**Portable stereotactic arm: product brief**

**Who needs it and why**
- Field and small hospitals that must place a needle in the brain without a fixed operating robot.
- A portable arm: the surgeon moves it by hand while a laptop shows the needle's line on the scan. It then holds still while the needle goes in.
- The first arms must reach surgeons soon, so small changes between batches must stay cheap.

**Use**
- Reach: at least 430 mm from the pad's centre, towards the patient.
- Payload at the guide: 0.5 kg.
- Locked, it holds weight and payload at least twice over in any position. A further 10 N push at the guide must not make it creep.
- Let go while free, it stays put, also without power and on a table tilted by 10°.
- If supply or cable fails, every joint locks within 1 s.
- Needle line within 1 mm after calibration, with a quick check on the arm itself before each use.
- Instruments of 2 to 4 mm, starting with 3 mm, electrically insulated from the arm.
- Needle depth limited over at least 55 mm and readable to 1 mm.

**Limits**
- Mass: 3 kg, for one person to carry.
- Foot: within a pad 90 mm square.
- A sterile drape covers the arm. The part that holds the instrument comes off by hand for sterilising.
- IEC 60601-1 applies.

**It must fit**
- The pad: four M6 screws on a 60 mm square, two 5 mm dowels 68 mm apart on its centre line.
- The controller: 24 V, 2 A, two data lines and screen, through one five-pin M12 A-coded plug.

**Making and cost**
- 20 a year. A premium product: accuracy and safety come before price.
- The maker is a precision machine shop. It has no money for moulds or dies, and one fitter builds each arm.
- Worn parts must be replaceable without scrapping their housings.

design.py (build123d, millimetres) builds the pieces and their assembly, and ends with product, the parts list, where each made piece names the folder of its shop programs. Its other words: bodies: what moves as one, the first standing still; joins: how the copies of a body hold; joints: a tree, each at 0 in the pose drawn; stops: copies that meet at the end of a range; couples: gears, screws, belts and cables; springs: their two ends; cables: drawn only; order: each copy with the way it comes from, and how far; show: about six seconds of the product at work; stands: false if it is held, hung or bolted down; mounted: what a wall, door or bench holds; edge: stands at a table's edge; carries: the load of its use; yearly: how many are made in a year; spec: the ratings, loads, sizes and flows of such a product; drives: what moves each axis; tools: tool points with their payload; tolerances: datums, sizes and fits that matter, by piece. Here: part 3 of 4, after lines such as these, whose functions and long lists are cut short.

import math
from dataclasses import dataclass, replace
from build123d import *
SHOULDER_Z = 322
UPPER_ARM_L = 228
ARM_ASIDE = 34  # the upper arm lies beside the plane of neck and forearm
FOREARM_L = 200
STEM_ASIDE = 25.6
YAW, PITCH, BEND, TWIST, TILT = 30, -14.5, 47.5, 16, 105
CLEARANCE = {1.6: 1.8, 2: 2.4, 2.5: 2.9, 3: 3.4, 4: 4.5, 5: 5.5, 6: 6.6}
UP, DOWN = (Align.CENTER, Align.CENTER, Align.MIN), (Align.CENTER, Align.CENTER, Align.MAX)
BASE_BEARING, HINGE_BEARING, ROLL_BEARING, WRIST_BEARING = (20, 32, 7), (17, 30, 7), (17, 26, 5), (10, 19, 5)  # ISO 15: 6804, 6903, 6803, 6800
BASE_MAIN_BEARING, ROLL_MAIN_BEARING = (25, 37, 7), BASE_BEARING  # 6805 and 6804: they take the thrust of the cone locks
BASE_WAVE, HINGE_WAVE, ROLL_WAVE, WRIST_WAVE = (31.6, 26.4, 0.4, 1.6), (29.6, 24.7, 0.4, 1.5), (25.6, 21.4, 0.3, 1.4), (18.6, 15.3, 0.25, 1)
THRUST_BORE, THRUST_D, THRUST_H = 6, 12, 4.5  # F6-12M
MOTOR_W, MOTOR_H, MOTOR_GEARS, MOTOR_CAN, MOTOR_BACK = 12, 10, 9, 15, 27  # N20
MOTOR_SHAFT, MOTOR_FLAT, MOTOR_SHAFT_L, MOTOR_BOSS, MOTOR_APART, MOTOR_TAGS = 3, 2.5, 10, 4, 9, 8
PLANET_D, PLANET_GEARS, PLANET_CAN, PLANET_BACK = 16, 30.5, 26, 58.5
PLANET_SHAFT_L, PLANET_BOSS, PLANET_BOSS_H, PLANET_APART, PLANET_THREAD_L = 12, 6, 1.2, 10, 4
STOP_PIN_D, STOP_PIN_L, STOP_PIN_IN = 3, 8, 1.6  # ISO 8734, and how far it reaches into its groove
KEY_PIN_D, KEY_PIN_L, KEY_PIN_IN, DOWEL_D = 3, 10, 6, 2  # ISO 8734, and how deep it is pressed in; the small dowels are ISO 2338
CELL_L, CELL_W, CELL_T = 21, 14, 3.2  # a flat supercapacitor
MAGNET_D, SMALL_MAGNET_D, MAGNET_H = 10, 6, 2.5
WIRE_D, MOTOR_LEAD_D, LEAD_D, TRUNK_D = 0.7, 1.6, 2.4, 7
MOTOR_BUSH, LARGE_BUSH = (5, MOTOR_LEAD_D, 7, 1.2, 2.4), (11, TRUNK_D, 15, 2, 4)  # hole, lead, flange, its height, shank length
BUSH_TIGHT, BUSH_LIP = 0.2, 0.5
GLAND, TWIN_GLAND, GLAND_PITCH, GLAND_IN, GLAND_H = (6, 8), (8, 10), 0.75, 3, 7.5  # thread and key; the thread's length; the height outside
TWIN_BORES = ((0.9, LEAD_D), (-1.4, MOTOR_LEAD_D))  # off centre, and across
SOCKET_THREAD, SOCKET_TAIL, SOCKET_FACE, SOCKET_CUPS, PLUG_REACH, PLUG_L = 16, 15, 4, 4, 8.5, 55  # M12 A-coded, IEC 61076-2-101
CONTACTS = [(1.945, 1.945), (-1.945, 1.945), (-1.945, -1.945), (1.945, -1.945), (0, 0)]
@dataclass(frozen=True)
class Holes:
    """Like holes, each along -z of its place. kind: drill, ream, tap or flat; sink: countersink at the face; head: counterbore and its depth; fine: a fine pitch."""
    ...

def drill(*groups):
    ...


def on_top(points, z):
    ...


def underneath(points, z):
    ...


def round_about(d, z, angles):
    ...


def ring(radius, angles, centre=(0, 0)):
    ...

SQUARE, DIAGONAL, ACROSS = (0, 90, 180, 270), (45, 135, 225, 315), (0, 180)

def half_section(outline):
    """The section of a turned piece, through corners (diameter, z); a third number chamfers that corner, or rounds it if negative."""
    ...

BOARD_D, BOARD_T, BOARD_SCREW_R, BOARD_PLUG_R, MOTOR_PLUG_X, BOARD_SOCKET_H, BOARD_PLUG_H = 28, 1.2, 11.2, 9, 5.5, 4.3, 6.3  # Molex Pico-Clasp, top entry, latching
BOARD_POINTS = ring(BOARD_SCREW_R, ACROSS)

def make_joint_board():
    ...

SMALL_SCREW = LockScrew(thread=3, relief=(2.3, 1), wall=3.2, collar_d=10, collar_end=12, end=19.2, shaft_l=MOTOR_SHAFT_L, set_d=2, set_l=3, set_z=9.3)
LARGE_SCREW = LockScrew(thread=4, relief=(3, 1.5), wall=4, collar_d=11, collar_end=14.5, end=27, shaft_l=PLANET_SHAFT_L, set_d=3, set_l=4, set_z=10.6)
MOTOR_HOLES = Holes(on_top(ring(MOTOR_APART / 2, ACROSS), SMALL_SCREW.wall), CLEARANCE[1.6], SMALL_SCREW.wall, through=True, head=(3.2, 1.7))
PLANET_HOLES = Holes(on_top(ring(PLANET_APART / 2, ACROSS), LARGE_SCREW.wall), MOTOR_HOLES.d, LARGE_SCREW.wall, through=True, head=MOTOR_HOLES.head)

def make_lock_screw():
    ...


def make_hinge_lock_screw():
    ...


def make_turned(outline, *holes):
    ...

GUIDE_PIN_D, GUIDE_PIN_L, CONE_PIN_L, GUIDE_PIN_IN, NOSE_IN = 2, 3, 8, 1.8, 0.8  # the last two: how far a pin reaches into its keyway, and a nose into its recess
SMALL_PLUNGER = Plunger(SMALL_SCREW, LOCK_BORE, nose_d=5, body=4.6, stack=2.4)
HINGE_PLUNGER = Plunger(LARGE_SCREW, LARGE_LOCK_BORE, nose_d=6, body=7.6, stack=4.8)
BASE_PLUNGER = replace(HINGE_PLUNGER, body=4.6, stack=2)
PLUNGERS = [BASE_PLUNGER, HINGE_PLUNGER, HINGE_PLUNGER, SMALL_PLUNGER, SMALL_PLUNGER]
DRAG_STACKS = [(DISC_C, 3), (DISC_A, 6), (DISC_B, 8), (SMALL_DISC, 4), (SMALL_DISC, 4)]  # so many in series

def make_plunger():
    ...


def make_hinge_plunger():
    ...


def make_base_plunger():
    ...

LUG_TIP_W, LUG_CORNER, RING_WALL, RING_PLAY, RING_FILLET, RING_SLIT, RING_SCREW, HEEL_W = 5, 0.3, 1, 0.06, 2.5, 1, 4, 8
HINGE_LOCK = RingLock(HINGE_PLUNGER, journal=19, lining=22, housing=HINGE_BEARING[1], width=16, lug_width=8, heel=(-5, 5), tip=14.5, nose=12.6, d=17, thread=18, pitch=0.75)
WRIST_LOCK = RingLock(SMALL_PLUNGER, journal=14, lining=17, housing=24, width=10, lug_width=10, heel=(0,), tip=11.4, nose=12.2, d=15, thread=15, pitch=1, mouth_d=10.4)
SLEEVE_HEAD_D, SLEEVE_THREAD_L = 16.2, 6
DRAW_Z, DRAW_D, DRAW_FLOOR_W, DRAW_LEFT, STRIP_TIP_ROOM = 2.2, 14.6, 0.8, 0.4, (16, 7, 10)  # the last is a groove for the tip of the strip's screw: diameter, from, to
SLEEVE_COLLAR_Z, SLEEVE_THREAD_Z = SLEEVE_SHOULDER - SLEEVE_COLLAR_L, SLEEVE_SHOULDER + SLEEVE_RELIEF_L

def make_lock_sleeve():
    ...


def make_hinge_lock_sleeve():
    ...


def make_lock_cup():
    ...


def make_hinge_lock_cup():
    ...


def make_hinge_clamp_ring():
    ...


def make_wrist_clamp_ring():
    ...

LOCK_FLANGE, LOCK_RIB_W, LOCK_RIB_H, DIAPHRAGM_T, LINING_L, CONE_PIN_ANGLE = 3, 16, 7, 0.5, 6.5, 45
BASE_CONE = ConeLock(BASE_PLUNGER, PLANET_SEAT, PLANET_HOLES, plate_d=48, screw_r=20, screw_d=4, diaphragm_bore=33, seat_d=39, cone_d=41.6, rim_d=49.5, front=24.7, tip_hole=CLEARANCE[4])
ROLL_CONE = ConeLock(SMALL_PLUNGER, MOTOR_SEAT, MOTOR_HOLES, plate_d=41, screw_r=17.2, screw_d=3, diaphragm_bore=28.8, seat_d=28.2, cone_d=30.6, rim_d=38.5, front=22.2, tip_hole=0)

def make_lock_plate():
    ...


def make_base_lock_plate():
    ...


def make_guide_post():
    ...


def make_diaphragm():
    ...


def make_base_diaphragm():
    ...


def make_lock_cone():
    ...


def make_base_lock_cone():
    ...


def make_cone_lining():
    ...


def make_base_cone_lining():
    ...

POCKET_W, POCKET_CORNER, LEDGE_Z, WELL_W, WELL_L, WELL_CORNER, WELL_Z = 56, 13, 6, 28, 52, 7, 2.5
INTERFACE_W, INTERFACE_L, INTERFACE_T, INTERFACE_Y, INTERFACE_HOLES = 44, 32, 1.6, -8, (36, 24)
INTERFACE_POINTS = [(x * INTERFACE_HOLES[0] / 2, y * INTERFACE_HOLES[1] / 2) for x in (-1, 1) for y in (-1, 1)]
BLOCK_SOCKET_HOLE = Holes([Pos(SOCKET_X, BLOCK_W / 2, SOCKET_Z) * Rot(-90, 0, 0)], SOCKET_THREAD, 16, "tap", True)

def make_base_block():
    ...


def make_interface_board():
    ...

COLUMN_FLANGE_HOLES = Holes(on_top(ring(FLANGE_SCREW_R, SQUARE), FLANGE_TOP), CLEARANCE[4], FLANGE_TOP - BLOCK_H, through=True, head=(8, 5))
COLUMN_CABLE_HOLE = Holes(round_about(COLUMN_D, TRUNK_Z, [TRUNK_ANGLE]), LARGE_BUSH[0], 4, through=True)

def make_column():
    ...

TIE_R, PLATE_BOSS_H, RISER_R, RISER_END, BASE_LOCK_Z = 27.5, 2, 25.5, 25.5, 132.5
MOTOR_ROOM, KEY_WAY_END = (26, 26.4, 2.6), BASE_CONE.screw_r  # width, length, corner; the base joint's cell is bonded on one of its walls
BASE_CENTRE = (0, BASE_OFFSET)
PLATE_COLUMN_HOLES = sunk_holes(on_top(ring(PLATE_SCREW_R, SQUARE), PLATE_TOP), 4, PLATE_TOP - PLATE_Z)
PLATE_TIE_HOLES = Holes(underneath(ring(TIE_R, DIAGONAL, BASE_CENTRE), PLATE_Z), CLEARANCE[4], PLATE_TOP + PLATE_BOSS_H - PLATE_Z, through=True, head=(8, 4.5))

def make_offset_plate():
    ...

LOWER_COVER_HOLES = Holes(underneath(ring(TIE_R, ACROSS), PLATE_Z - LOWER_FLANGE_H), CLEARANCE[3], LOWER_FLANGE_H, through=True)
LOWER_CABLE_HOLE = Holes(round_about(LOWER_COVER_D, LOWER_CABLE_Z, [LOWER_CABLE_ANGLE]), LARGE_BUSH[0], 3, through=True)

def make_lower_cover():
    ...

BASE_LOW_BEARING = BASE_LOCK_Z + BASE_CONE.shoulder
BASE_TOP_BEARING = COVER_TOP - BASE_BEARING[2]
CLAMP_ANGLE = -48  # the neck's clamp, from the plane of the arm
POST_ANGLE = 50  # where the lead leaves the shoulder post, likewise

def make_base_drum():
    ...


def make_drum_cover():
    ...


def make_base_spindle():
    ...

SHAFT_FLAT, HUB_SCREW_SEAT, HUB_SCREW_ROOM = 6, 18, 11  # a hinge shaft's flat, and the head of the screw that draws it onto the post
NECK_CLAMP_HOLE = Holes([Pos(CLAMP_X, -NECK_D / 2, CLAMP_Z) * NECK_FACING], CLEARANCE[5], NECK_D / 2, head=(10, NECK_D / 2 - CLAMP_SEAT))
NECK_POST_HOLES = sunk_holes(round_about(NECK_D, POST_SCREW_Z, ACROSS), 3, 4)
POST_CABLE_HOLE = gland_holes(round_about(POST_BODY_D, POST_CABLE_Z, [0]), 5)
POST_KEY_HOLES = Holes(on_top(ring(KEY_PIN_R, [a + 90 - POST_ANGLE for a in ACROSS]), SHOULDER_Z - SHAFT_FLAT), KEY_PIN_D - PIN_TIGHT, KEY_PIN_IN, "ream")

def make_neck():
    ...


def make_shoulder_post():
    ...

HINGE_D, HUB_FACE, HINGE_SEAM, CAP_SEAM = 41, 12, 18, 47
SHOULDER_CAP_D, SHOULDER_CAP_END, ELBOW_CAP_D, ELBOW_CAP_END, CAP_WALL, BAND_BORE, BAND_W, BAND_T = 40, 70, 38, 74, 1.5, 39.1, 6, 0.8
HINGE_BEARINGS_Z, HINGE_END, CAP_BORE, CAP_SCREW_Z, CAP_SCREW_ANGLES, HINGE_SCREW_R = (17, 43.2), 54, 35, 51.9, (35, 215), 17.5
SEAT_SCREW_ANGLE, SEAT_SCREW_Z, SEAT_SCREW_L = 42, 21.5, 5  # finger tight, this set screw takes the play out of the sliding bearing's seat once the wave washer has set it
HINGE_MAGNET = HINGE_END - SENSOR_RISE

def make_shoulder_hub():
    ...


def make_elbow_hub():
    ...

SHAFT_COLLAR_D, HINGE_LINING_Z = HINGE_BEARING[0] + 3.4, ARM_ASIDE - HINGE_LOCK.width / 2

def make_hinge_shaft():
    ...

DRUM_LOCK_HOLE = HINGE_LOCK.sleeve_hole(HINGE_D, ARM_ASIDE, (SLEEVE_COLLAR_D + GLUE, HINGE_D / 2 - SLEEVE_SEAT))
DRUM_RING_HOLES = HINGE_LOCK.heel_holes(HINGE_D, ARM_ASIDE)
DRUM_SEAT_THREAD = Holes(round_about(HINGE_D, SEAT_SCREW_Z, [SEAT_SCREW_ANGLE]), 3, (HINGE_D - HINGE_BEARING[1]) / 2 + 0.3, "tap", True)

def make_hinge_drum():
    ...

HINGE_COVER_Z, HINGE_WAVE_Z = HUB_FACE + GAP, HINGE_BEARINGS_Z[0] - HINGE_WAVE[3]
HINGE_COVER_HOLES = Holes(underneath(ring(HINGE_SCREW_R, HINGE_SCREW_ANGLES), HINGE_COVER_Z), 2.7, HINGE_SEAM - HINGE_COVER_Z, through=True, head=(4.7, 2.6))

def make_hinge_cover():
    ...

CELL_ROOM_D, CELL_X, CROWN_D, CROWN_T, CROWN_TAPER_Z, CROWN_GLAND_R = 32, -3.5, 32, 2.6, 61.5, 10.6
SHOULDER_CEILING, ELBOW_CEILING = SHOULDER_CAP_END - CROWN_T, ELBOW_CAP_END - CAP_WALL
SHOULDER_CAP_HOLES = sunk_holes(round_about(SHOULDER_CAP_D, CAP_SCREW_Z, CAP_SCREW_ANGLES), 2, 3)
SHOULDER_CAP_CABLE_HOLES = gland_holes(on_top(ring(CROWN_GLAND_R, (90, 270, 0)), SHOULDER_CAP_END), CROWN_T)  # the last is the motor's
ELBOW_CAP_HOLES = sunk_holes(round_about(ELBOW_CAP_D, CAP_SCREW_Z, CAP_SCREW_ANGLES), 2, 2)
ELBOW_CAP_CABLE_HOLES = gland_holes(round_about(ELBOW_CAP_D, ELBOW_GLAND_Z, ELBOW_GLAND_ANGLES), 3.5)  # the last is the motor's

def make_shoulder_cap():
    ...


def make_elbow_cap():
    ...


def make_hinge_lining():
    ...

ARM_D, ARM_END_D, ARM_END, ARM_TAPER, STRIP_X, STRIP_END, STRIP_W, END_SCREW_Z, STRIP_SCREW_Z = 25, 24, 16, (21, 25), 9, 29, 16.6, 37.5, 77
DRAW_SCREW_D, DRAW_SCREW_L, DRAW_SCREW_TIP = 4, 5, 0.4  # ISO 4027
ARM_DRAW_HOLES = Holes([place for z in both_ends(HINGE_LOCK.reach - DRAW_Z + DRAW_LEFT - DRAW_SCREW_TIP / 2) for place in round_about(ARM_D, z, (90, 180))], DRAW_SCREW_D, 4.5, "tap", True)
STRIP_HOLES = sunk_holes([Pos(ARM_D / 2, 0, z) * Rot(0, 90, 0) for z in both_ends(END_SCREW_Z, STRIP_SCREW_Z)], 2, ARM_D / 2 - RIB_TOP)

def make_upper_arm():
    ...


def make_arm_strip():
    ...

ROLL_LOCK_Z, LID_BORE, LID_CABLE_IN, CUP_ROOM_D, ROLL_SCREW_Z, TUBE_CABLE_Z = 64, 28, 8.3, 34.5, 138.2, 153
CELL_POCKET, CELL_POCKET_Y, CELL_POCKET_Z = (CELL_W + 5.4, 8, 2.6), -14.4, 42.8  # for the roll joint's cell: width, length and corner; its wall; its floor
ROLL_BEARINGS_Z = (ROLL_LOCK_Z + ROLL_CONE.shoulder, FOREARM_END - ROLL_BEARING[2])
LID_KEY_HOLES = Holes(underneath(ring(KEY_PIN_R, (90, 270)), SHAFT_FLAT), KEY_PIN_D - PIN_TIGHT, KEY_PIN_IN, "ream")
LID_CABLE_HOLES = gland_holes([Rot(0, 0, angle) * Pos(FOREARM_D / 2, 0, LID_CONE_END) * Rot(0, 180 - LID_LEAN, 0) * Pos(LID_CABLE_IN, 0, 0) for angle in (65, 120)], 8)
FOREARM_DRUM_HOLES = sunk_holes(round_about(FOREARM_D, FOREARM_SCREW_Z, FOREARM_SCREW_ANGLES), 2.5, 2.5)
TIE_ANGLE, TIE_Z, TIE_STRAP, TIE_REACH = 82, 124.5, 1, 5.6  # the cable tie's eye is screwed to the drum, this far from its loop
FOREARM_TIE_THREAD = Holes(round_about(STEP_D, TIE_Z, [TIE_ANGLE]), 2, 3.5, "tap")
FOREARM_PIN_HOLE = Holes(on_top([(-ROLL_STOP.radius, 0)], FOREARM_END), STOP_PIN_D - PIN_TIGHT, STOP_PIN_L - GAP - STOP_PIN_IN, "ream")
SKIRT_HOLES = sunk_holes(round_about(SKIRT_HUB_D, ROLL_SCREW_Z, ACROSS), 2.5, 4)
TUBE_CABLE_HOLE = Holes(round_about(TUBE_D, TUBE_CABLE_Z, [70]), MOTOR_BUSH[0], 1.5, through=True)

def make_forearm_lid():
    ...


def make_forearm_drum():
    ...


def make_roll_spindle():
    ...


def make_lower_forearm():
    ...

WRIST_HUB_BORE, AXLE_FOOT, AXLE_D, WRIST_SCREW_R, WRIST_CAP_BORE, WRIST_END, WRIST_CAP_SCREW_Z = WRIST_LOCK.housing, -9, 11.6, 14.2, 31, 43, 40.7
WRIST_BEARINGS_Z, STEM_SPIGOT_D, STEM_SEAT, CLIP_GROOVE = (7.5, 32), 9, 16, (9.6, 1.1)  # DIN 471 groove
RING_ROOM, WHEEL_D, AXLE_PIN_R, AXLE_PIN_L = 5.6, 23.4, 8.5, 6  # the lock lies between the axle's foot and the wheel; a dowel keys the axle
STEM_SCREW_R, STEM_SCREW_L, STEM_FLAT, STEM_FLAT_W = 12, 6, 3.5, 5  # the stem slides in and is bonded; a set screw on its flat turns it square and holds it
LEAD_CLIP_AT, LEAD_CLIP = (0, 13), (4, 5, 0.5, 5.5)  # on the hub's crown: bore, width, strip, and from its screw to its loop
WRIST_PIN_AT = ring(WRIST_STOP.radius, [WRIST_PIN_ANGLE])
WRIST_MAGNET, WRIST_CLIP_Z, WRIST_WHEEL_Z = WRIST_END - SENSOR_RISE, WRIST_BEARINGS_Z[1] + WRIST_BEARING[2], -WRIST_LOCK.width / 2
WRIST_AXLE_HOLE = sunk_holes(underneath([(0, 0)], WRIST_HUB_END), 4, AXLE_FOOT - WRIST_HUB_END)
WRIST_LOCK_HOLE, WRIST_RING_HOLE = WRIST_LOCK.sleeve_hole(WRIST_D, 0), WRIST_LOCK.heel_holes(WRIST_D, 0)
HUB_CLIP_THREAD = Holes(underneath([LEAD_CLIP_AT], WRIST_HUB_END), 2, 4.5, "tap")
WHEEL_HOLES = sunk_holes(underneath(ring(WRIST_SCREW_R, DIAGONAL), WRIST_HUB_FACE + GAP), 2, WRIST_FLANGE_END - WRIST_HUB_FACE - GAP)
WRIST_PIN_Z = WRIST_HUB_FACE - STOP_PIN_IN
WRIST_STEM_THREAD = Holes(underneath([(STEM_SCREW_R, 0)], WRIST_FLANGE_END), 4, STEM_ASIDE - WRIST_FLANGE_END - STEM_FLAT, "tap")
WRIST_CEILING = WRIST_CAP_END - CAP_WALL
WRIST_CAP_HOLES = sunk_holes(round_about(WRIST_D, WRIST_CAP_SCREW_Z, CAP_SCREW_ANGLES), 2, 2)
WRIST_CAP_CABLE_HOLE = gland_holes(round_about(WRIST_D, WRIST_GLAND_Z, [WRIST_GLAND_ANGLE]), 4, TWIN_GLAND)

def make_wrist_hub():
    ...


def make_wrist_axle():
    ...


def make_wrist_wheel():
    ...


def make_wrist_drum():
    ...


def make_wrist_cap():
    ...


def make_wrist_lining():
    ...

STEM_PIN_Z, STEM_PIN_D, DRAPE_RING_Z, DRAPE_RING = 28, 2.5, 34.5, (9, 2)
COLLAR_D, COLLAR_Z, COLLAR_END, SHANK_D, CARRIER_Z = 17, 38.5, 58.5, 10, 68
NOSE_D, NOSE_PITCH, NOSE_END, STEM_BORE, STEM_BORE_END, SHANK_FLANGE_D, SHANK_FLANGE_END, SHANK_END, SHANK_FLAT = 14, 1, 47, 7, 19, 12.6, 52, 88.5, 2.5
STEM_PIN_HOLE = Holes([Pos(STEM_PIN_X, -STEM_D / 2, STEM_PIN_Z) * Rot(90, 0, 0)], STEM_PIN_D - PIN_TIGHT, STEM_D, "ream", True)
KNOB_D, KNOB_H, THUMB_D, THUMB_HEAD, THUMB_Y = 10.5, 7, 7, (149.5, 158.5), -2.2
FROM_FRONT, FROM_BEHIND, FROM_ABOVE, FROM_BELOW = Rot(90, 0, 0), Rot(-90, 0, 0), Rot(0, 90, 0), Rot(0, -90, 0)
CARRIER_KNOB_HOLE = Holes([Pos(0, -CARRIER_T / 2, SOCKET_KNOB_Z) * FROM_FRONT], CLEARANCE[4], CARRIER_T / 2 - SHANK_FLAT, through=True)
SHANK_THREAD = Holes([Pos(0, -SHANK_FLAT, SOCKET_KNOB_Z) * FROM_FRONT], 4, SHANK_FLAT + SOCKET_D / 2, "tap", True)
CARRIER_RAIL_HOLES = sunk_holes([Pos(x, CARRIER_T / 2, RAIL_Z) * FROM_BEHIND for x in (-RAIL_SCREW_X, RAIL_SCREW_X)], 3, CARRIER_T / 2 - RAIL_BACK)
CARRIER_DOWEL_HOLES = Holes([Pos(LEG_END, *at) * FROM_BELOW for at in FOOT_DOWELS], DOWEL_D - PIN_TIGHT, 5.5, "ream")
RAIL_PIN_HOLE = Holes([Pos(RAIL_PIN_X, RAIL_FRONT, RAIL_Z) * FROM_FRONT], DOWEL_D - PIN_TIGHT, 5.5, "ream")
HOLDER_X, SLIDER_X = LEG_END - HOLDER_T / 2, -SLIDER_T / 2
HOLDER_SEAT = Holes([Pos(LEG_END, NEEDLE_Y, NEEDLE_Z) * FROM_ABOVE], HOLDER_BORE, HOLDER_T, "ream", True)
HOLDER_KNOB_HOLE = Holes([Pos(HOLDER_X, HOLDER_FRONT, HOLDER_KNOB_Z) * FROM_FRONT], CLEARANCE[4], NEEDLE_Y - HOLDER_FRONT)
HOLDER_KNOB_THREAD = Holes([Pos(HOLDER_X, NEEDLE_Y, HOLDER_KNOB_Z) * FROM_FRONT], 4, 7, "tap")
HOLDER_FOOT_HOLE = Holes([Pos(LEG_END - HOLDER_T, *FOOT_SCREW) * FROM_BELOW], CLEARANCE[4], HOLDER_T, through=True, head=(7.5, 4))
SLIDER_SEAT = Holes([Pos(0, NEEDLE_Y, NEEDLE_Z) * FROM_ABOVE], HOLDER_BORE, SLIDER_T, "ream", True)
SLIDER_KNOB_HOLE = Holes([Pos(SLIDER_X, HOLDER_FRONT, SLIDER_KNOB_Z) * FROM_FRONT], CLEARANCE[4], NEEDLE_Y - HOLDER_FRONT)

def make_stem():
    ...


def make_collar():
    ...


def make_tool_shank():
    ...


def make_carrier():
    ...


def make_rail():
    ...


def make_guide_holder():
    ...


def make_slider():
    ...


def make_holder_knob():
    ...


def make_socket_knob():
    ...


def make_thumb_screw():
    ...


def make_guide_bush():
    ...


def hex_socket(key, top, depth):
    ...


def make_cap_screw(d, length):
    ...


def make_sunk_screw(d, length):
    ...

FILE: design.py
def make_set_screw(d, length, key):
    with BuildPart() as screw:
        revolve(half_section([(0, -length), (d, -length, 0.12 * d), (d, 0), (0, 0)]), Axis.Z)
        hex_socket(key, 0, 0.39 * length)
    return screw.part


def make_point_screw():
    with BuildPart() as screw:
        revolve(half_section([(0, -DRAW_SCREW_L), (DRAW_SCREW_TIP, -DRAW_SCREW_L), (DRAW_SCREW_D, (DRAW_SCREW_D - DRAW_SCREW_TIP) / 2 - DRAW_SCREW_L), (DRAW_SCREW_D, 0, 0.3), (0, 0)]), Axis.Z)
        hex_socket(2, 0, 2)
    return screw.part


def make_dowel(d, length):
    return make_turned([(0, 0), (d, 0, 0.1 * d), (d, length, 0.1 * d), (0, length)])


def make_magnet(d):
    return make_turned([(0, 0), (d, 0, 0.15), (d, MAGNET_H, 0.15), (0, MAGNET_H)])


def raceway(d, width, play=0.0):
    return [(d + 2 * play, 0.3 * width + play), (d + 2 * play - 1, 0.4 * width + play), (d + 2 * play - 1, 0.6 * width - play), (d + 2 * play, 0.7 * width - play)]


def make_inner_ring(bore, outside, width):
    d = bore + 0.32 * (outside - bore)
    return make_turned([(bore, 0, 0.3), (d, 0), *raceway(d, width), (d, width), (bore, width, 0.3)])


def make_outer_ring(bore, outside, width):
    """With its shields and the row of balls."""
    d, lip = bore + 0.32 * (outside - bore), outside - 0.32 * (outside - bore)
    return make_turned([(d + 0.06, 0.3), *raceway(d, width, 0.03), (d + 0.06, width - 0.3), (lip, width - 0.3), (lip, width), (outside, width, 0.3), (outside, 0, 0.3), (lip, 0), (lip, 0.3)])


def make_thrust_seat():
    """The housing washer, with the balls in their cage."""
    return make_turned([(THRUST_BORE + 0.2, 0), (THRUST_D, 0, 0.3), (THRUST_D, 1.3), (THRUST_D - 0.8, 1.3), (THRUST_D - 0.8, THRUST_H - 1.32), (THRUST_BORE + 0.2, THRUST_H - 1.32)])


def make_thrust_runner():
    return make_turned([(THRUST_BORE, THRUST_H - 1.3), (THRUST_D - 0.2, THRUST_H - 1.3), (THRUST_D - 0.2, THRUST_H, 0.2), (THRUST_BORE, THRUST_H, 0.2)])


def make_wave_washer(outside, inside, sheet, high):
    wave, turns = (high - sheet) / 2, [math.radians(10 * i) for i in range(36)]
    rims = [Edge.make_spline([(d / 2 * math.cos(a), d / 2 * math.sin(a), wave + wave * math.cos(3 * a)) for a in turns], periodic=True) for d in (inside, outside)]
    with BuildPart() as washer:
        extrude(Face.make_surface_from_curves(*rims), amount=sheet, dir=(0, 0, 1))
    return washer.part


def make_circlip():
    inner, wide, lug, gap = CLIP_GROOVE[0] / 2, 1.8, 3.3, 2.4
    with BuildPart() as clip:
        with BuildSketch():
            with Locations((0, 0.2 * wide)):
                Circle(inner + 0.8 * wide)
            with Locations((0, -0.6 * inner)):
                Rectangle(gap + 6, inner + lug, align=(Align.CENTER, Align.MAX))
            Circle(inner + lug, mode=Mode.INTERSECT)
            Circle(inner, mode=Mode.SUBTRACT)
            Rectangle(gap, inner + 2 * lug, align=(Align.CENTER, Align.MAX), mode=Mode.SUBTRACT)
            with Locations((-2.7, -6), (2.7, -6)):
                Circle(0.75, mode=Mode.SUBTRACT)
        extrude(amount=1)
    return clip.part


def make_motor():
    end = -MOTOR_GEARS - MOTOR_CAN
    with BuildPart() as motor:
        Box(MOTOR_W, MOTOR_H, 1.5, align=DOWN)
        with Locations((0, 0, 1 - MOTOR_GEARS)):
            Box(MOTOR_W, MOTOR_H, 1, align=DOWN)
        with Locations((MOTOR_W / 2 - 1.1, 1.1 - MOTOR_H / 2, -0.5), (1.1 - MOTOR_W / 2, MOTOR_H / 2 - 1.1, -0.5)):
            Cylinder(1, MOTOR_GEARS - 1, align=DOWN)  # posts between the gearbox plates
        with Locations((-1.8, -1.8, 0.8 - MOTOR_GEARS)):
            Cylinder(2.9, 3.2, align=UP)  # a middle gear
        Cylinder(MOTOR_BOSS / 2, 0.8, align=UP)
        Cylinder(MOTOR_SHAFT / 2 + 0.03, 4, mode=Mode.SUBTRACT)
        with Locations(*ring(MOTOR_APART / 2, ACROSS)):
            Cylinder(0.8, 4, mode=Mode.SUBTRACT)
        with BuildSketch(Plane.XY.offset(-MOTOR_GEARS)):
            Circle(MOTOR_W / 2)
            Rectangle(MOTOR_W + 1, MOTOR_H, mode=Mode.INTERSECT)
        extrude(amount=-MOTOR_CAN)
        with Locations((0, 0, end)):
            Cylinder(2.5, 1, align=DOWN)
        with Locations(*on_top(ring(MOTOR_TAGS / 2, ACROSS), end)):
            Box(0.4, 1.8, MOTOR_BACK + end, align=DOWN)  # solder tags
    return motor.part


def make_motor_shaft():
    with BuildPart() as shaft:
        with Locations((0, 0, -4.5)):
            Cylinder(MOTOR_SHAFT / 2, MOTOR_SHAFT_L + 4.5, align=UP)
            Cylinder(3.4, 2.8, align=UP)  # the last gear
        with Locations((0, MOTOR_FLAT - MOTOR_SHAFT / 2, 1)):
            Box(MOTOR_SHAFT, MOTOR_SHAFT, MOTOR_SHAFT_L, align=(Align.CENTER, Align.MIN, Align.MIN), mode=Mode.SUBTRACT)
    return shaft.part


def make_planet_motor():
    end = -PLANET_GEARS - PLANET_CAN
    with BuildPart() as motor:
        revolve(half_section([(MOTOR_SHAFT + 0.06, -6), (MOTOR_SHAFT + 0.06, PLANET_BOSS_H), (PLANET_BOSS, PLANET_BOSS_H), (PLANET_BOSS, 0), (PLANET_D, 0, 0.3), (PLANET_D, -PLANET_GEARS), (PLANET_D - 0.2, -PLANET_GEARS),
                              (PLANET_D - 0.2, end, 0.5), (0, end), (0, -6)]), Axis.Z)
        drill(Holes(on_top(ring(PLANET_APART / 2, ACROSS), 0), 1.6, PLANET_THREAD_L))
        with Locations(*on_top(ring(MOTOR_TAGS / 2, ACROSS), end)):
            Box(0.4, 1.8, PLANET_BACK + end, align=DOWN)  # solder tags
    return motor.part


def make_planet_shaft():
    with BuildPart() as shaft:
        revolve(half_section([(0, -5.9), (MOTOR_SHAFT, -5.9), (MOTOR_SHAFT, PLANET_SHAFT_L, 0.2), (0, PLANET_SHAFT_L)]), Axis.Z)
        with Locations((0, MOTOR_FLAT - MOTOR_SHAFT / 2, 3)):
            Box(MOTOR_SHAFT, MOTOR_SHAFT, PLANET_SHAFT_L, align=(Align.CENTER, Align.MIN, Align.MIN), mode=Mode.SUBTRACT)
    return shaft.part


def make_cable_bush(hole, lead, flange, high, shank, wall):
    """It locks behind the wall, and is squeezed onto its lead. Its inner end is a funnel, in which the cores gather. Its slit is left off"""
    outside, bore = hole + BUSH_TIGHT, lead - BUSH_TIGHT
    return make_turned([(hole - 2, -shank), (hole - 0.4, -shank), (hole + 2 * BUSH_LIP, -wall), (outside, -wall), (outside, 0), (flange, 0), (flange, high, -0.6 * high), (bore, high), (bore, -wall)])


def make_gland(sizes, bores):
    """Body, seal and cap nut, tightened on the lead."""
    thread, key = sizes
    with BuildPart() as gland:
        revolve(half_section([(0, -GLAND_IN), (thread, -GLAND_IN, 0.3), (thread, 0), (key - 1, 0), (key - 1, GLAND_H, -1.5), (0, GLAND_H)]), Axis.Z)
        for z, high in ((0, 2), (2.8, 3)):
            with BuildSketch(Plane.XY.offset(z)):
                RegularPolygon(key / 2, 6, major_radius=False)
            extrude(amount=high)
        drill(*[Holes([Pos(0, y, GLAND_H)], d, GLAND_H + GLAND_IN) for y, d in bores])
    return gland.part


def make_disc_stack(sizes, count, length):
    """Cup to cup, as fitted; the last disc bears with its rim."""
    (outside, bore, thick), step, land = sizes, length / count, 0.4
    with BuildPart() as stack:
        for k in range(count):
            inner, outer = (k * step, (k + 1) * step - thick)[::1 if (count - k) % 2 else -1]
            face = [(bore, inner), (bore + land, inner), (outside - land, outer), (outside, outer)]
            revolve(half_section(face + [(d, z + thick) for d, z in reversed(face)]), Axis.Z)
    return stack.part


def make_cell():
    with BuildPart() as cell:
        with BuildSketch():
            RectangleRounded(CELL_L, CELL_W, 1)
        extrude(amount=CELL_T)
        fillet(cell.edges().group_by(Axis.Z)[-1], 0.8)
    return cell.part


def make_lead_clip():
    bore, wide, strip, reach = LEAD_CLIP
    with BuildPart() as clip:
        with BuildSketch(Plane.YZ):
            with Locations((reach, 0)):
                Rectangle(reach + 2.2, 2 * strip, align=(Align.MAX, Align.MIN))
            with Locations((reach, bore / 2 + strip)):
                Circle(bore / 2 + strip)
                Circle(bore / 2, mode=Mode.SUBTRACT)
        extrude(amount=wide / 2, both=True)
        Cylinder(1.1, 2 * strip, align=UP, mode=Mode.SUBTRACT)
    return clip.part


def make_cable_tie():
    """Its eye lies on z = 0, and its loop is drawn tight on the lead."""
    wide, head, tail, eye = 2.5, 3.6, 7, 5
    with BuildPart() as tie:
        with BuildSketch():
            SlotCenterToCenter(2 * TIE_REACH, wide, rotation=90)
            Rectangle(eye, TIE_REACH, align=(Align.CENTER, Align.MAX), mode=Mode.INTERSECT)
            Circle(eye / 2)
            Circle(CLEARANCE[2] / 2, mode=Mode.SUBTRACT)
        extrude(amount=TIE_STRAP)
        with Locations((0, -TIE_REACH, TIE_STRAP + LEAD_D / 2)):
            Cylinder(LEAD_D / 2 + TIE_STRAP, wide, rotation=(0, 90, 0))
            with Locations((0, -LEAD_D / 2, 0)):
                Box(head, head, head, align=(Align.CENTER, Align.MAX, Align.CENTER))
                Box(wide, head + tail, TIE_STRAP, align=(Align.CENTER, Align.MAX, Align.CENTER))
            Cylinder(LEAD_D / 2, 2 * head, rotation=(0, 90, 0), mode=Mode.SUBTRACT)
    return tie.part


def make_band():
    return make_turned([(BAND_BORE, 0), (SHOULDER_CAP_D + 2 * BAND_T, 0), (SHOULDER_CAP_D + 2 * BAND_T, BAND_W), (BAND_BORE, BAND_W)])


def make_drape_ring():
    with BuildPart() as o_ring:
        Torus(sum(DRAPE_RING) / 2, DRAPE_RING[1] / 2)
    return o_ring.part


def make_socket_shell():
    return make_turned([(11, -SOCKET_TAIL), (SOCKET_THREAD, -SOCKET_TAIL), (SOCKET_THREAD, 0), (20, 0), (20, SOCKET_FACE, 0.4), (12, SOCKET_FACE), (12, -12), (11, -12)])


def make_socket_insert():
    with BuildPart() as insert:
        revolve(half_section([(0, -SOCKET_TAIL), (11, -SOCKET_TAIL), (11, -12), (12, -12), (12, -5), (8.4, -5), (8.4, SOCKET_FACE - 0.5), (0, SOCKET_FACE - 0.5)]), Axis.Z)
        with Locations(*on_top(CONTACTS, -SOCKET_TAIL)):
            Cylinder(0.7, SOCKET_CUPS, align=DOWN)  # solder cups
        drill(Holes(on_top(CONTACTS, SOCKET_FACE), 1.04, 9.5))
    return insert.part


def make_plug_ring():
    with BuildPart() as nut:
        revolve(half_section([(10.2, 0), (12, 0, 0.4), (12, PLUG_REACH), (20, PLUG_REACH), (20, 14), (9, 14), (9, 11), (10.2, 11)]), Axis.Z)
        with Locations((0, 0, PLUG_REACH)):
            with PolarLocations(10, 24):
                Box(0.7, 0.7, PLUG_REACH, align=UP, mode=Mode.SUBTRACT)
    return nut.part


def make_plug_body():
    with BuildPart() as body:
        revolve(half_section([(8.7, 0.4), (10, 0.4), (10, 11), (8.8, 11), (8.8, 14.1), (19, 14.1), (19, PLUG_L - 10), (17.4, PLUG_L - 10), (17.4, PLUG_L, 1), (6.5, PLUG_L), (6.5, PLUG_L - 12), (0, PLUG_L - 12), (0, 9), (8.7, 9)]), Axis.Z)
        with Locations(*on_top(CONTACTS, 9)):
            Cylinder(0.5, 7.5, align=DOWN)  # pins
    return body.part


# ---------------------------------------------------------------- frames of the links, and of the barrels on their hinges
def barrel(link, toward, side=1):
    return link * Plane((0, 0, 0), x_dir=(0, 0, toward), z_dir=(0, side, 0)).location


def lock_on(drum, lock, z, flip=1):
    """The frame of a ring lock that stands along a barrel's x."""
    return drum * Plane((lock.reach, 0, z), x_dir=(0, 0, flip), z_dir=(-1, 0, 0)).location


WORLD = Location()

BASE = Pos(*BASE_CENTRE, 0)
TURRET = BASE * Rot(0, 0, YAW)
CLAMP, POST = TURRET * Rot(0, 0, CLAMP_ANGLE), TURRET * Rot(0, 0, POST_ANGLE)
SHOULDER = TURRET * Pos(0, 0, SHOULDER_Z)
UPPER = SHOULDER * Rot(0, PITCH - 90, 0)
ARM = UPPER * Pos(0, ARM_ASIDE, 0)
ELBOW = UPPER * Pos(0, 0, UPPER_ARM_L)
FORE = ELBOW * Rot(0, -BEND, 0)
ROLL = FORE * Rot(0, 0, TWIST)
WRIST = ROLL * Pos(0, 0, FOREARM_L)
TOOL = WRIST * Rot(0, TILT, 0)
GUIDE = TOOL * Pos(0, -STEM_ASIDE, 0)
HUBS, DRUMS = [barrel(SHOULDER, -1), barrel(FORE, 1)], [barrel(UPPER, 1), barrel(ELBOW, -1)]
WRIST_FIXED, WRIST_MOVING = barrel(WRIST, -1, -1), barrel(TOOL, 1, -1)
CONE_LOCKS, CONES = [BASE * Pos(0, 0, BASE_LOCK_Z), FORE * Pos(0, 0, ROLL_LOCK_Z)], [BASE_CONE, ROLL_CONE]
SPINDLES = [TURRET * Pos(0, 0, BASE_LOCK_Z), ROLL * Pos(0, 0, ROLL_LOCK_Z)]
RING_LOCKS = [lock_on(DRUMS[0], HINGE_LOCK, ARM_ASIDE), lock_on(DRUMS[1], HINGE_LOCK, ARM_ASIDE, -1), lock_on(WRIST_FIXED, WRIST_LOCK, 0)]
LOCKS = [CONE_LOCKS[0], *RING_LOCKS[:2], CONE_LOCKS[1], RING_LOCKS[2]]
LARGE_LOCKS, SMALL_LOCKS, LOCK_SCREWS = LOCKS[:3], LOCKS[3:], [plunger.screw for plunger in PLUNGERS]
ON_POSTS = [frame * Pos(0, 0, cone.post_end + BOARD_T) * Rot(180, 0, 0) for frame, cone in zip(CONE_LOCKS, CONES)]
BOARDS = [ON_POSTS[0], *(drum * Pos(0, 0, HINGE_END) for drum in DRUMS), ON_POSTS[1], WRIST_MOVING * Pos(0, 0, WRIST_END)]
BOARD_SEATS = [board * seat for board, on_posts in zip(BOARDS, (1, 0, 0, 1, 0)) for seat in (underneath(BOARD_POINTS, 0) if on_posts else on_top(BOARD_POINTS, BOARD_T))]
LOCK_SIZES = [HINGE_LOCK, HINGE_LOCK, WRIST_LOCK]
CUPS = [frame * Pos(0, 0, lock.plunger.seat) for frame, lock in zip(RING_LOCKS, LOCK_SIZES)]
STACKS = [lock * Pos(0, 0, plunger.front) for lock, plunger in zip(LOCKS, PLUNGERS)]
IN_CONES = [lock * Rot(0, 0, CONE_PIN_ANGLE - 90) for lock in CONE_LOCKS]
ON_HEEL = Pos(-RING_PLAY / 2, 0, 0)  # its screws draw a ring's heel against the housing
CELLS = [BASE * Plane((-MOTOR_ROOM[0] / 2, 0, BASE_LOCK_Z - CELL_W / 2 - 0.3), x_dir=(0, 1, 0), z_dir=(1, 0, 0)).location,
         DRUMS[0] * underneath([(CELL_X, 0)], SHOULDER_CEILING)[0], DRUMS[1] * underneath([(CELL_X, 0)], ELBOW_CEILING)[0],
         FORE * Plane((0, CELL_POCKET_Y, (CELL_POCKET_Z + ROLL_LOCK_Z) / 2), x_dir=(0, 0, 1), z_dir=(0, 1, 0)).location, WRIST_MOVING * underneath([(0, 0)], WRIST_CEILING)[0]]
BASE_BEARINGS = [BASE * Pos(0, 0, z) for z in (BASE_LOW_BEARING, BASE_TOP_BEARING)]
HINGE_BEARINGS = [drum * Pos(0, 0, z) for drum in DRUMS for z in HINGE_BEARINGS_Z]
ROLL_BEARINGS = [FORE * Pos(0, 0, z) for z in ROLL_BEARINGS_Z]
WRIST_BEARINGS = [WRIST_MOVING * Pos(0, 0, z) for z in WRIST_BEARINGS_Z]
INTERFACE = Pos(0, INTERFACE_Y, LEDGE_Z)
SOCKET = BLOCK_SOCKET_HOLE.places[0]
PLUG = SOCKET * Pos(0, 0, SOCKET_FACE - PLUG_REACH)


def at(frame, holes):
    return [frame * seat for seat in holes.seats]


def pin_in(frame, holes):
    """Pins stand on the floor of a blind hole, or flush with the far end of a through hole."""
    return [frame * place * Pos(0, 0, -holes.depth) for place in holes.places]


def set_screws(locks, screw):
    return [lock * Pos(0, MOTOR_FLAT - MOTOR_SHAFT / 2 + screw.set_l, screw.set_z) * FROM_BEHIND for lock in locks]


CAP_GLANDS = [at(DRUMS[0], SHOULDER_CAP_CABLE_HOLES), at(DRUMS[1], ELBOW_CAP_CABLE_HOLES)]
GLANDS, MOTOR_GLANDS = [*at(POST, POST_CABLE_HOLE), *CAP_GLANDS[0][:2], *CAP_GLANDS[1][:2], *at(FORE, LID_CABLE_HOLES)], [cap[2] for cap in CAP_GLANDS]
TWIN_GLAND_AT, MOTOR_BUSH_AT = at(WRIST_MOVING, WRIST_CAP_CABLE_HOLE)[0], at(ROLL, TUBE_CABLE_HOLE)[0]
LARGE_BUSHES = [*at(WORLD, COLUMN_CABLE_HOLE), *at(BASE, LOWER_CABLE_HOLE)]
CAP_SEATS = [*at(DRUMS[0], SHOULDER_CAP_HOLES), *at(DRUMS[1], ELBOW_CAP_HOLES), *at(WRIST_MOVING, WRIST_CAP_HOLES)]
RING_SEATS = [*at(DRUMS[0], DRUM_RING_HOLES), *at(DRUMS[1], DRUM_RING_HOLES), *at(WRIST_FIXED, WRIST_RING_HOLE)]
DRAW_SEATS = [seat * Pos(0, 0, (DRAW_D - ARM_D) / 2 + DRAW_LEFT + DRAW_SCREW_L) for seat in at(ARM, ARM_DRAW_HOLES)]
SEAT_SCREWS = [drum * round_about(HINGE_BEARING[1] + 2 * SEAT_SCREW_L, SEAT_SCREW_Z, [SEAT_SCREW_ANGLE])[0] for drum in DRUMS]
CLIP_AT = at(WRIST_FIXED, HUB_CLIP_THREAD)[0]
TIE_AT = at(FORE, FOREARM_TIE_THREAD)[0]
SOCKET_KNOB_AT = at(GUIDE, CARRIER_KNOB_HOLE)[0]
THUMB_AT = GUIDE * Pos(SLIDER_X, THUMB_Y, THUMB_HEAD[0])

if __name__ == "__main__":
    motor, motor_shaft, thrust_seat, thrust_runner, lock_screw = make_motor(), make_motor_shaft(), make_thrust_seat(), make_thrust_runner(), make_lock_screw()
    joint_board, magnet = make_joint_board(), make_magnet(MAGNET_D)
    hinge_shaft, hinge_drum, hinge_cover, hinge_wave = make_hinge_shaft(), make_hinge_drum(), make_hinge_cover(), make_wave_washer(*HINGE_WAVE)
    guide_bush, holder_knob = make_guide_bush(), make_holder_knob()
    stacks = [make_disc_stack(*stack, plunger.stack) for stack, plunger in zip(DRAG_STACKS, PLUNGERS)]

    def each(places, part):
        return [place * part for place in places]

    assembly = Compound(children=[
        make_base_block(),  # Base block-1
        INTERFACE * make_interface_board(),  # Interface board-1
        *each([INTERFACE * seat for seat in on_top(INTERFACE_POINTS, INTERFACE_T)], make_cap_screw(2.5, 6)),  # Interface screw
        SOCKET * make_socket_shell(),  # Socket shell-1
        SOCKET * make_socket_insert(),  # Socket insert-1
        PLUG * make_plug_ring(),  # Plug ring-1
        PLUG * make_plug_body(),  # Plug body-1
        make_column(),  # Column-1
        *each(COLUMN_FLANGE_HOLES.seats, make_cap_screw(4, 16)),  # Flange screw
        make_offset_plate(),  # Offset plate-1
        *each(PLATE_COLUMN_HOLES.seats, make_sunk_screw(4, 16)),  # Plate screw
        BASE * make_lower_cover(),  # Lower cover-1
        *each(at(BASE, LOWER_COVER_HOLES), make_cap_screw(3, 8)),  # Lower cover screw
        BASE * make_base_drum(),  # Base drum-1
        BASE * make_drum_cover(),  # Drum cover-1
        *each(PLATE_TIE_HOLES.seats, make_cap_screw(4, 75)),  # Tie bolt
        SPINDLES[0] * make_base_spindle(),  # Base spindle-1
        BASE_BEARINGS[0] * make_inner_ring(*BASE_MAIN_BEARING),  # Base main inner ring-1
        BASE_BEARINGS[0] * make_outer_ring(*BASE_MAIN_BEARING),  # Base main outer ring-1
        BASE_BEARINGS[1] * make_inner_ring(*BASE_BEARING),  # Base inner ring-1
        BASE_BEARINGS[1] * make_outer_ring(*BASE_BEARING),  # Base outer ring-1
        BASE_BEARINGS[1] * Pos(0, 0, -BASE_WAVE[3]) * make_wave_washer(*BASE_WAVE),  # Base wave washer-1
        CLAMP * make_neck(),  # Neck-1
        *each(at(CLAMP, NECK_CLAMP_HOLE), make_cap_screw(5, 20)),  # Clamp screw
        POST * make_shoulder_post(),  # Shoulder post-1
        *each(at(CLAMP, NECK_POST_HOLES), make_sunk_screw(3, 8)),  # Post screw
        HUBS[0] * make_shoulder_hub(),  # Shoulder hub-1
        HUBS[1] * make_elbow_hub(),  # Elbow hub-1
        *each([frame * Pos(HUB_SCREW_SEAT, 0, 0) * FROM_ABOVE for frame in HUBS], make_cap_screw(6, 25)),  # Hub screw
        *each(pin_in(POST, POST_KEY_HOLES) + pin_in(FORE, LID_KEY_HOLES), make_dowel(KEY_PIN_D, KEY_PIN_L)),  # Key pin
        *each(HUBS, hinge_shaft),  # Hinge shaft
        *each(HINGE_BEARINGS, make_inner_ring(*HINGE_BEARING)),  # Hinge inner ring
        *each(HINGE_BEARINGS, make_outer_ring(*HINGE_BEARING)),  # Hinge outer ring
        *each([drum * Pos(0, 0, HINGE_WAVE_Z) * Rot(0, 0, 30) for drum in DRUMS], hinge_wave),  # Hinge wave washer
        *each(DRUMS, hinge_drum),  # Hinge drum
        *each(DRUMS, hinge_cover),  # Hinge cover
        *each([seat for drum in DRUMS for seat in at(drum, HINGE_COVER_HOLES)], make_cap_screw(2.5, 8)),  # Cover screw
        *each(SEAT_SCREWS, make_set_screw(DRUM_SEAT_THREAD.d, SEAT_SCREW_L, 1.5)),  # Seat screw
        DRUMS[0] * make_shoulder_cap(),  # Shoulder cap-1
        DRUMS[0] * Pos(0, 0, CAP_SEAM + 0.3) * make_band(),  # Cap band-1
        DRUMS[1] * make_elbow_cap(),  # Elbow cap-1
        ARM * make_upper_arm(),  # Upper arm-1
        *each(DRAW_SEATS, make_point_screw()),  # Draw screw
        ARM * make_arm_strip(),  # Arm strip-1
        *each(at(ARM, STRIP_HOLES), make_sunk_screw(2, 4)),  # Strip screw
        FORE * make_forearm_lid(),  # Forearm lid-1
        FORE * make_forearm_drum(),  # Forearm drum-1
        *each(at(FORE, FOREARM_DRUM_HOLES), make_sunk_screw(2.5, 8)),  # Forearm screw
        SPINDLES[1] * make_roll_spindle(),  # Roll spindle-1
        ROLL_BEARINGS[0] * make_inner_ring(*ROLL_MAIN_BEARING),  # Roll main inner ring-1
        ROLL_BEARINGS[0] * make_outer_ring(*ROLL_MAIN_BEARING),  # Roll main outer ring-1
        ROLL_BEARINGS[1] * make_inner_ring(*ROLL_BEARING),  # Roll inner ring-1
        ROLL_BEARINGS[1] * make_outer_ring(*ROLL_BEARING),  # Roll outer ring-1
        ROLL_BEARINGS[1] * Pos(0, 0, -ROLL_WAVE[3]) * make_wave_washer(*ROLL_WAVE),  # Roll wave washer-1
        ROLL * make_lower_forearm(),  # Lower forearm-1
        *each(at(ROLL, SKIRT_HOLES), make_sunk_screw(2.5, 5)),  # Skirt screw
        WRIST_FIXED * make_wrist_hub(),  # Wrist hub-1
        WRIST_FIXED * make_wrist_axle(),  # Wrist axle-1
        *each(at(WRIST_FIXED, WRIST_AXLE_HOLE), make_sunk_screw(4, 12)),  # Axle screw
        WRIST_FIXED * Pos(-AXLE_PIN_R, 0, -RING_ROOM - AXLE_PIN_L) * make_dowel(DOWEL_D, AXLE_PIN_L),  # Axle pin-1
        CLIP_AT * make_lead_clip(),  # Lead clip-1
        *each([CLIP_AT * Pos(0, 0, 2 * LEAD_CLIP[2]), TIE_AT * Pos(0, 0, TIE_STRAP)], make_cap_screw(2, 4)),  # Clip screw
        TIE_AT * make_cable_tie(),  # Cable tie-1
        WRIST_FIXED * Pos(0, 0, WRIST_CLIP_Z) * make_circlip(),  # Axle circlip-1
        *each(WRIST_BEARINGS, make_inner_ring(*WRIST_BEARING)),  # Wrist inner ring
        *each(WRIST_BEARINGS, make_outer_ring(*WRIST_BEARING)),  # Wrist outer ring
        WRIST_BEARINGS[1] * Pos(0, 0, -WRIST_WAVE[3]) * make_wave_washer(*WRIST_WAVE),  # Wrist wave washer-1
        WRIST_MOVING * make_wrist_wheel(),  # Wrist wheel-1
        *each(at(WRIST_MOVING, WHEEL_HOLES), make_sunk_screw(2, 8)),  # Wheel screw
        *each([*pin_in(FORE, FOREARM_PIN_HOLE), WRIST_MOVING * on_top(WRIST_PIN_AT, WRIST_PIN_Z)[0]], make_dowel(STOP_PIN_D, STOP_PIN_L)),  # Stop pin
        WRIST_MOVING * make_wrist_drum(),  # Wrist drum-1
        WRIST_MOVING * make_wrist_cap(),  # Wrist cap-1
        *each(CAP_SEATS, make_sunk_screw(2, 5)),  # Cap screw
        *each(SMALL_LOCKS, motor),  # Lock motor
        *each(SMALL_LOCKS, motor_shaft),  # Motor shaft
        *each([seat for lock in SMALL_LOCKS for seat in at(lock, MOTOR_HOLES)], make_cap_screw(1.6, 3)),  # Motor screw
        *each(SMALL_LOCKS, lock_screw),  # Lock screw
        *each(set_screws(SMALL_LOCKS, SMALL_SCREW), make_set_screw(SMALL_SCREW.set_d, SMALL_SCREW.set_l, 0.9)),  # Set screw
        *each(LARGE_LOCKS, make_planet_motor()),  # Hinge lock motor
        *each(LARGE_LOCKS, make_planet_shaft()),  # Hinge motor shaft
        *each([seat for lock in LARGE_LOCKS for seat in at(lock, PLANET_HOLES)], make_cap_screw(1.6, 5)),  # Hinge motor screw
        *each(LARGE_LOCKS, make_hinge_lock_screw()),  # Hinge lock screw
        *each(set_screws(LARGE_LOCKS, LARGE_SCREW), make_set_screw(LARGE_SCREW.set_d, LARGE_SCREW.set_l, 1.5)),  # Hinge set screw
        *each([lock * Pos(0, 0, screw.wall) for lock, screw in zip(LOCKS, LOCK_SCREWS)], thrust_seat),  # Thrust seat
        *each([lock * Pos(0, 0, screw.wall) for lock, screw in zip(LOCKS, LOCK_SCREWS)], thrust_runner),  # Thrust runner
        CONE_LOCKS[0] * make_base_lock_plate(),  # Base lock plate-1
        CONE_LOCKS[1] * make_lock_plate(),  # Lock plate-1
        *each(at(CONE_LOCKS[0], BASE_CONE.plate_holes) + at(CONE_LOCKS[1], ROLL_CONE.plate_holes), make_cap_screw(3, 8)),  # Lock plate screw
        *each(pin_in(CONE_LOCKS[0], BASE_CONE.post_seats) + pin_in(CONE_LOCKS[1], ROLL_CONE.post_seats), make_guide_post()),  # Guide post
        CONE_LOCKS[0] * make_base_lock_cone(),  # Base lock cone-1
        CONE_LOCKS[1] * make_lock_cone(),  # Lock cone-1
        *each([frame * cone.plunger.pin_at(CONE_PIN_ANGLE) for frame, cone in zip(CONE_LOCKS, CONES)], make_dowel(GUIDE_PIN_D, CONE_PIN_L)),  # Cone pin
        CONE_LOCKS[0] * make_base_cone_lining(),  # Base cone lining-1
        CONE_LOCKS[1] * make_cone_lining(),  # Cone lining-1
        CONE_LOCKS[0] * Pos(0, 0, LOCK_RIB_H) * make_base_diaphragm(),  # Base diaphragm-1
        CONE_LOCKS[1] * Pos(0, 0, LOCK_RIB_H) * make_diaphragm(),  # Diaphragm-1
        *each([CONE_LOCKS[0] * seat for seat in BASE_CONE.diaphragm_seats], make_cap_screw(BASE_CONE.screw_d, 6)),  # Base diaphragm screw
        *each([CONE_LOCKS[1] * seat for seat in ROLL_CONE.diaphragm_seats], make_cap_screw(ROLL_CONE.screw_d, 6)),  # Diaphragm screw
        IN_CONES[0] * make_base_plunger(),  # Base plunger-1
        *each(RING_LOCKS[:2], make_hinge_lock_sleeve()),  # Hinge lock sleeve
        *each(RING_LOCKS[:2], make_hinge_plunger()),  # Hinge plunger
        RING_LOCKS[2] * make_lock_sleeve(),  # Lock sleeve-1
        *each([IN_CONES[1], RING_LOCKS[2]], make_plunger()),  # Plunger
        *each([frame * lock.plunger.pin_at(90) for frame, lock in zip(RING_LOCKS, LOCK_SIZES)], make_dowel(GUIDE_PIN_D, GUIDE_PIN_L)),  # Guide pin
        STACKS[0] * stacks[0],  # Base drag spring-1
        STACKS[1] * stacks[1],  # Shoulder drag spring-1
        STACKS[2] * stacks[2],  # Elbow drag spring-1
        *each(STACKS[3:], stacks[3]),  # Small drag spring
        *each(CUPS[:2], make_hinge_lock_cup()),  # Hinge lock cup
        CUPS[2] * make_lock_cup(),  # Lock cup-1
        *each([drum * Pos(0, 0, ARM_ASIDE) * ON_HEEL for drum in DRUMS], make_hinge_clamp_ring()),  # Hinge clamp ring
        *each([frame * Pos(0, 0, HINGE_LINING_Z) for frame in HUBS], make_hinge_lining()),  # Hinge lining
        WRIST_FIXED * ON_HEEL * make_wrist_clamp_ring(),  # Wrist clamp ring-1
        WRIST_MOVING * Pos(0, 0, WRIST_WHEEL_Z) * make_wrist_lining(),  # Wrist lining-1
        *each(RING_SEATS, make_sunk_screw(RING_SCREW, 8)),  # Ring screw
        *each(BOARDS, joint_board),  # Joint board
        *each(BOARD_SEATS, make_cap_screw(2, 4)),  # Board screw
        *each([SPINDLES[0] * Pos(0, 0, BASE_CONE.magnet), *(frame * Pos(0, 0, HINGE_MAGNET - MAGNET_H) for frame in HUBS), SPINDLES[1] * Pos(0, 0, ROLL_CONE.magnet)], magnet),  # Magnet
        WRIST_FIXED * Pos(0, 0, WRIST_MAGNET - MAGNET_H) * make_magnet(SMALL_MAGNET_D),  # Wrist magnet-1
        *each(CELLS, make_cell()),  # Reserve cell
        *each(GLANDS, make_gland(GLAND, [(0, LEAD_D)])),  # Lead gland
        *each(MOTOR_GLANDS, make_gland(GLAND, [(0, MOTOR_LEAD_D)])),  # Motor lead gland
        TWIN_GLAND_AT * make_gland(TWIN_GLAND, TWIN_BORES),  # Twin lead gland-1
        MOTOR_BUSH_AT * make_cable_bush(*MOTOR_BUSH, CAP_WALL),  # Motor lead bush-1
        *each(LARGE_BUSHES, make_cable_bush(*LARGE_BUSH, 3)),  # Trunk bush
        GUIDE * make_stem(),  # Stem-1
        WRIST_MOVING * underneath([(STEM_SCREW_R, 0)], STEM_ASIDE - STEM_FLAT - STEM_SCREW_L)[0] * make_set_screw(WRIST_STEM_THREAD.d, STEM_SCREW_L, 2),  # Stem screw-1
        GUIDE * STEM_PIN_HOLE.places[0] * Pos(0, 0, -10.5) * make_dowel(STEM_PIN_D, 10),  # Stem pin-1
        GUIDE * Pos(0, 0, DRAPE_RING_Z) * make_drape_ring(),  # Drape ring-1
        GUIDE * make_collar(),  # Collar-1
        GUIDE * make_tool_shank(),  # Tool shank-1
        GUIDE * make_carrier(),  # Carrier-1
        SOCKET_KNOB_AT * make_socket_knob(),  # Socket knob-1
        GUIDE * make_rail(),  # Rail-1
        *each(at(GUIDE, CARRIER_RAIL_HOLES), make_sunk_screw(3, 8)),  # Rail screw
        *each(pin_in(GUIDE, RAIL_PIN_HOLE), make_dowel(DOWEL_D, 8)),  # Guide dowel
        *each(pin_in(GUIDE, CARRIER_DOWEL_HOLES), make_dowel(DOWEL_D, 16)),  # Holder dowel
        GUIDE * make_guide_holder(),  # Guide holder-1
        *each(at(GUIDE, HOLDER_FOOT_HOLE), make_cap_screw(4, 16)),  # Holder screw
        GUIDE * make_slider(),  # Slider-1
        THUMB_AT * make_thumb_screw(),  # Thumb screw-1
        *each(at(GUIDE, HOLDER_SEAT) + at(GUIDE, SLIDER_SEAT), guide_bush),  # Guide bush
        *each(at(GUIDE, HOLDER_KNOB_HOLE) + at(GUIDE, SLIDER_KNOB_HOLE), holder_knob),  # Holder knob
    ])


# ---------------------------------------------------------------- the product
def point(frame, x=0, y=0, z=0):
    return [round(v, 4) for v in (frame * Pos(x, y, z)).position]


def way(frame, x=0, y=0, z=1):
    return [round(v, 6) for v in ((frame * Pos(x, y, z)).position - frame.position).normalized()]


def copies(name, *numbers):
    return [f"{name}-{n}" for n in numbers]


def one(*names):
    return [f"{name}-1" for name in names]


def run(name, group, size):
    """The copies of a name that belong to one joint, where each joint has so many."""
    return copies(name, *range(size * (group - 1) + 1, size * group + 1))


def made(name, material, finish, **more):
    return {name: {"folder": name.lower().replace(" ", "_"), "material": material, "finish": finish, **more}}


def thread(male, d, pitch, start, end):
    return {"male": male, "d": d, "pitch": pitch, "from": list(start), "to": list(end)}


def tapped(holes):
    return [thread(False, holes.d, holes.pitch, point(place), point(place, z=-holes.depth)) for place in holes.places]


ALLOY, STRONG_ALLOY, STAINLESS, TOUGH_STEEL, BRONZE, LINING = "aluminium 6061-T6", "aluminium 7075-T6", "stainless steel 303", "alloy steel 42CrMo4", "phosphor bronze", "phenolic laminate"
MATT, DARK, SATIN = "#8b8e85 anodised aluminium", "#5d615c anodised aluminium", "stainless steel"
MOTOR = "micro metal gear motor N20 high power, 6 V, 380:1, 85 rpm, 0.54 N m at 1.6 A stall, gearbox for 0.25 N m"
PLANET = "planetary gear motor 16 mm, 6 V, 1.7 ohm, 150:1, 85 rpm, 0.75 N m intermittent at 2.2 A"
THRUST = "thrust ball bearing F6-12M, 6 x 12 x 4.5"
PANEL_SOCKET = "panel socket IEC 61076-2-101 with M16 x 1.5 shank, five solder cups, 60 V, 4 A"
CABLE_PLUG = "straight cable plug IEC 61076-2-101, five pins, 60 V, 4 A"

PIECES = {}
for name in ("Base block", "Column", "Offset plate", "Lower cover", "Base drum", "Drum cover", "Neck", "Shoulder post", "Shoulder cap", "Elbow cap",
             "Upper arm", "Arm strip", "Forearm lid", "Forearm drum", "Lower forearm", "Wrist drum", "Wrist cap", "Lock plate", "Base lock plate"):
    PIECES |= made(name, ALLOY, MATT)
for name in ("Base spindle", "Roll spindle", "Hinge shaft", "Wrist axle", "Guide post"):
    PIECES |= made(name, STAINLESS, SATIN)
for name in ("Hinge lining", "Wrist lining", "Cone lining", "Base cone lining"):
    PIECES |= made(name, LINING, "#6b4426 plastic")
for name in ("Joint board", "Interface board"):
    PIECES |= made(name, "FR4", "green plastic")

for name in ("Shoulder hub", "Elbow hub", "Hinge cover", "Wrist wheel", "Lock cone", "Base lock cone"):
    PIECES |= made(name, STRONG_ALLOY, MATT)
for name in ("Hinge clamp ring", "Wrist clamp ring", "Lock cup", "Hinge lock cup"):
    PIECES |= made(name, TOUGH_STEEL, "blackened steel")
for name in ("Diaphragm", "Base diaphragm"):
    PIECES |= made(name, "spring steel", "bright steel", flexible=True)
PIECES |= made("Rail", ALLOY, DARK) | made("Guide bush", "PPSU", "#6f7069 plastic")
PIECES |= made("Hinge drum", ALLOY, MATT, threads=tapped(DRUM_LOCK_HOLE)) | made("Wrist hub", ALLOY, MATT, threads=tapped(WRIST_LOCK_HOLE))
for name, lock, start in (("Hinge lock sleeve", HINGE_LOCK, SLEEVE_THREAD_Z), ("Lock sleeve", WRIST_LOCK, WRIST_LOCK.end - SLEEVE_THREAD_L)):
    PIECES |= made(name, STRONG_ALLOY, MATT, threads=[thread(True, lock.thread, lock.pitch, (0, 0, start), (0, 0, lock.end))])
for name, nut in (("Plunger", SMALL_PLUNGER), ("Hinge plunger", HINGE_PLUNGER), ("Base plunger", BASE_PLUNGER)):
    PIECES |= made(name, BRONZE, "bronze", threads=[thread(False, nut.screw.thread, nut.screw.pitch, (0, 0, nut.screw.nut_back), (0, 0, nut.end))])
for name, screw in (("Lock screw", SMALL_SCREW), ("Hinge lock screw", LARGE_SCREW)):
    PIECES |= made(name, TOUGH_STEEL, "blackened steel", threads=[thread(True, screw.thread, screw.pitch, (0, 0, screw.thread_z), (0, 0, screw.end))])
PIECES |= made("Stem", STAINLESS, SATIN, threads=[thread(True, NOSE_D, NOSE_PITCH, (0, 0, COLLAR_Z + 0.5), (0, 0, NOSE_END))])
PIECES |= made("Collar", STAINLESS, SATIN, threads=[thread(False, NOSE_D, NOSE_PITCH, (0, 0, COLLAR_Z), (0, 0, NOSE_END + 1.5))])
PIECES |= made("Carrier", ALLOY, DARK) | made("Tool shank", STAINLESS, SATIN, threads=tapped(SHANK_THREAD))
PIECES |= made("Guide holder", ALLOY, MATT, threads=tapped(HOLDER_KNOB_THREAD))
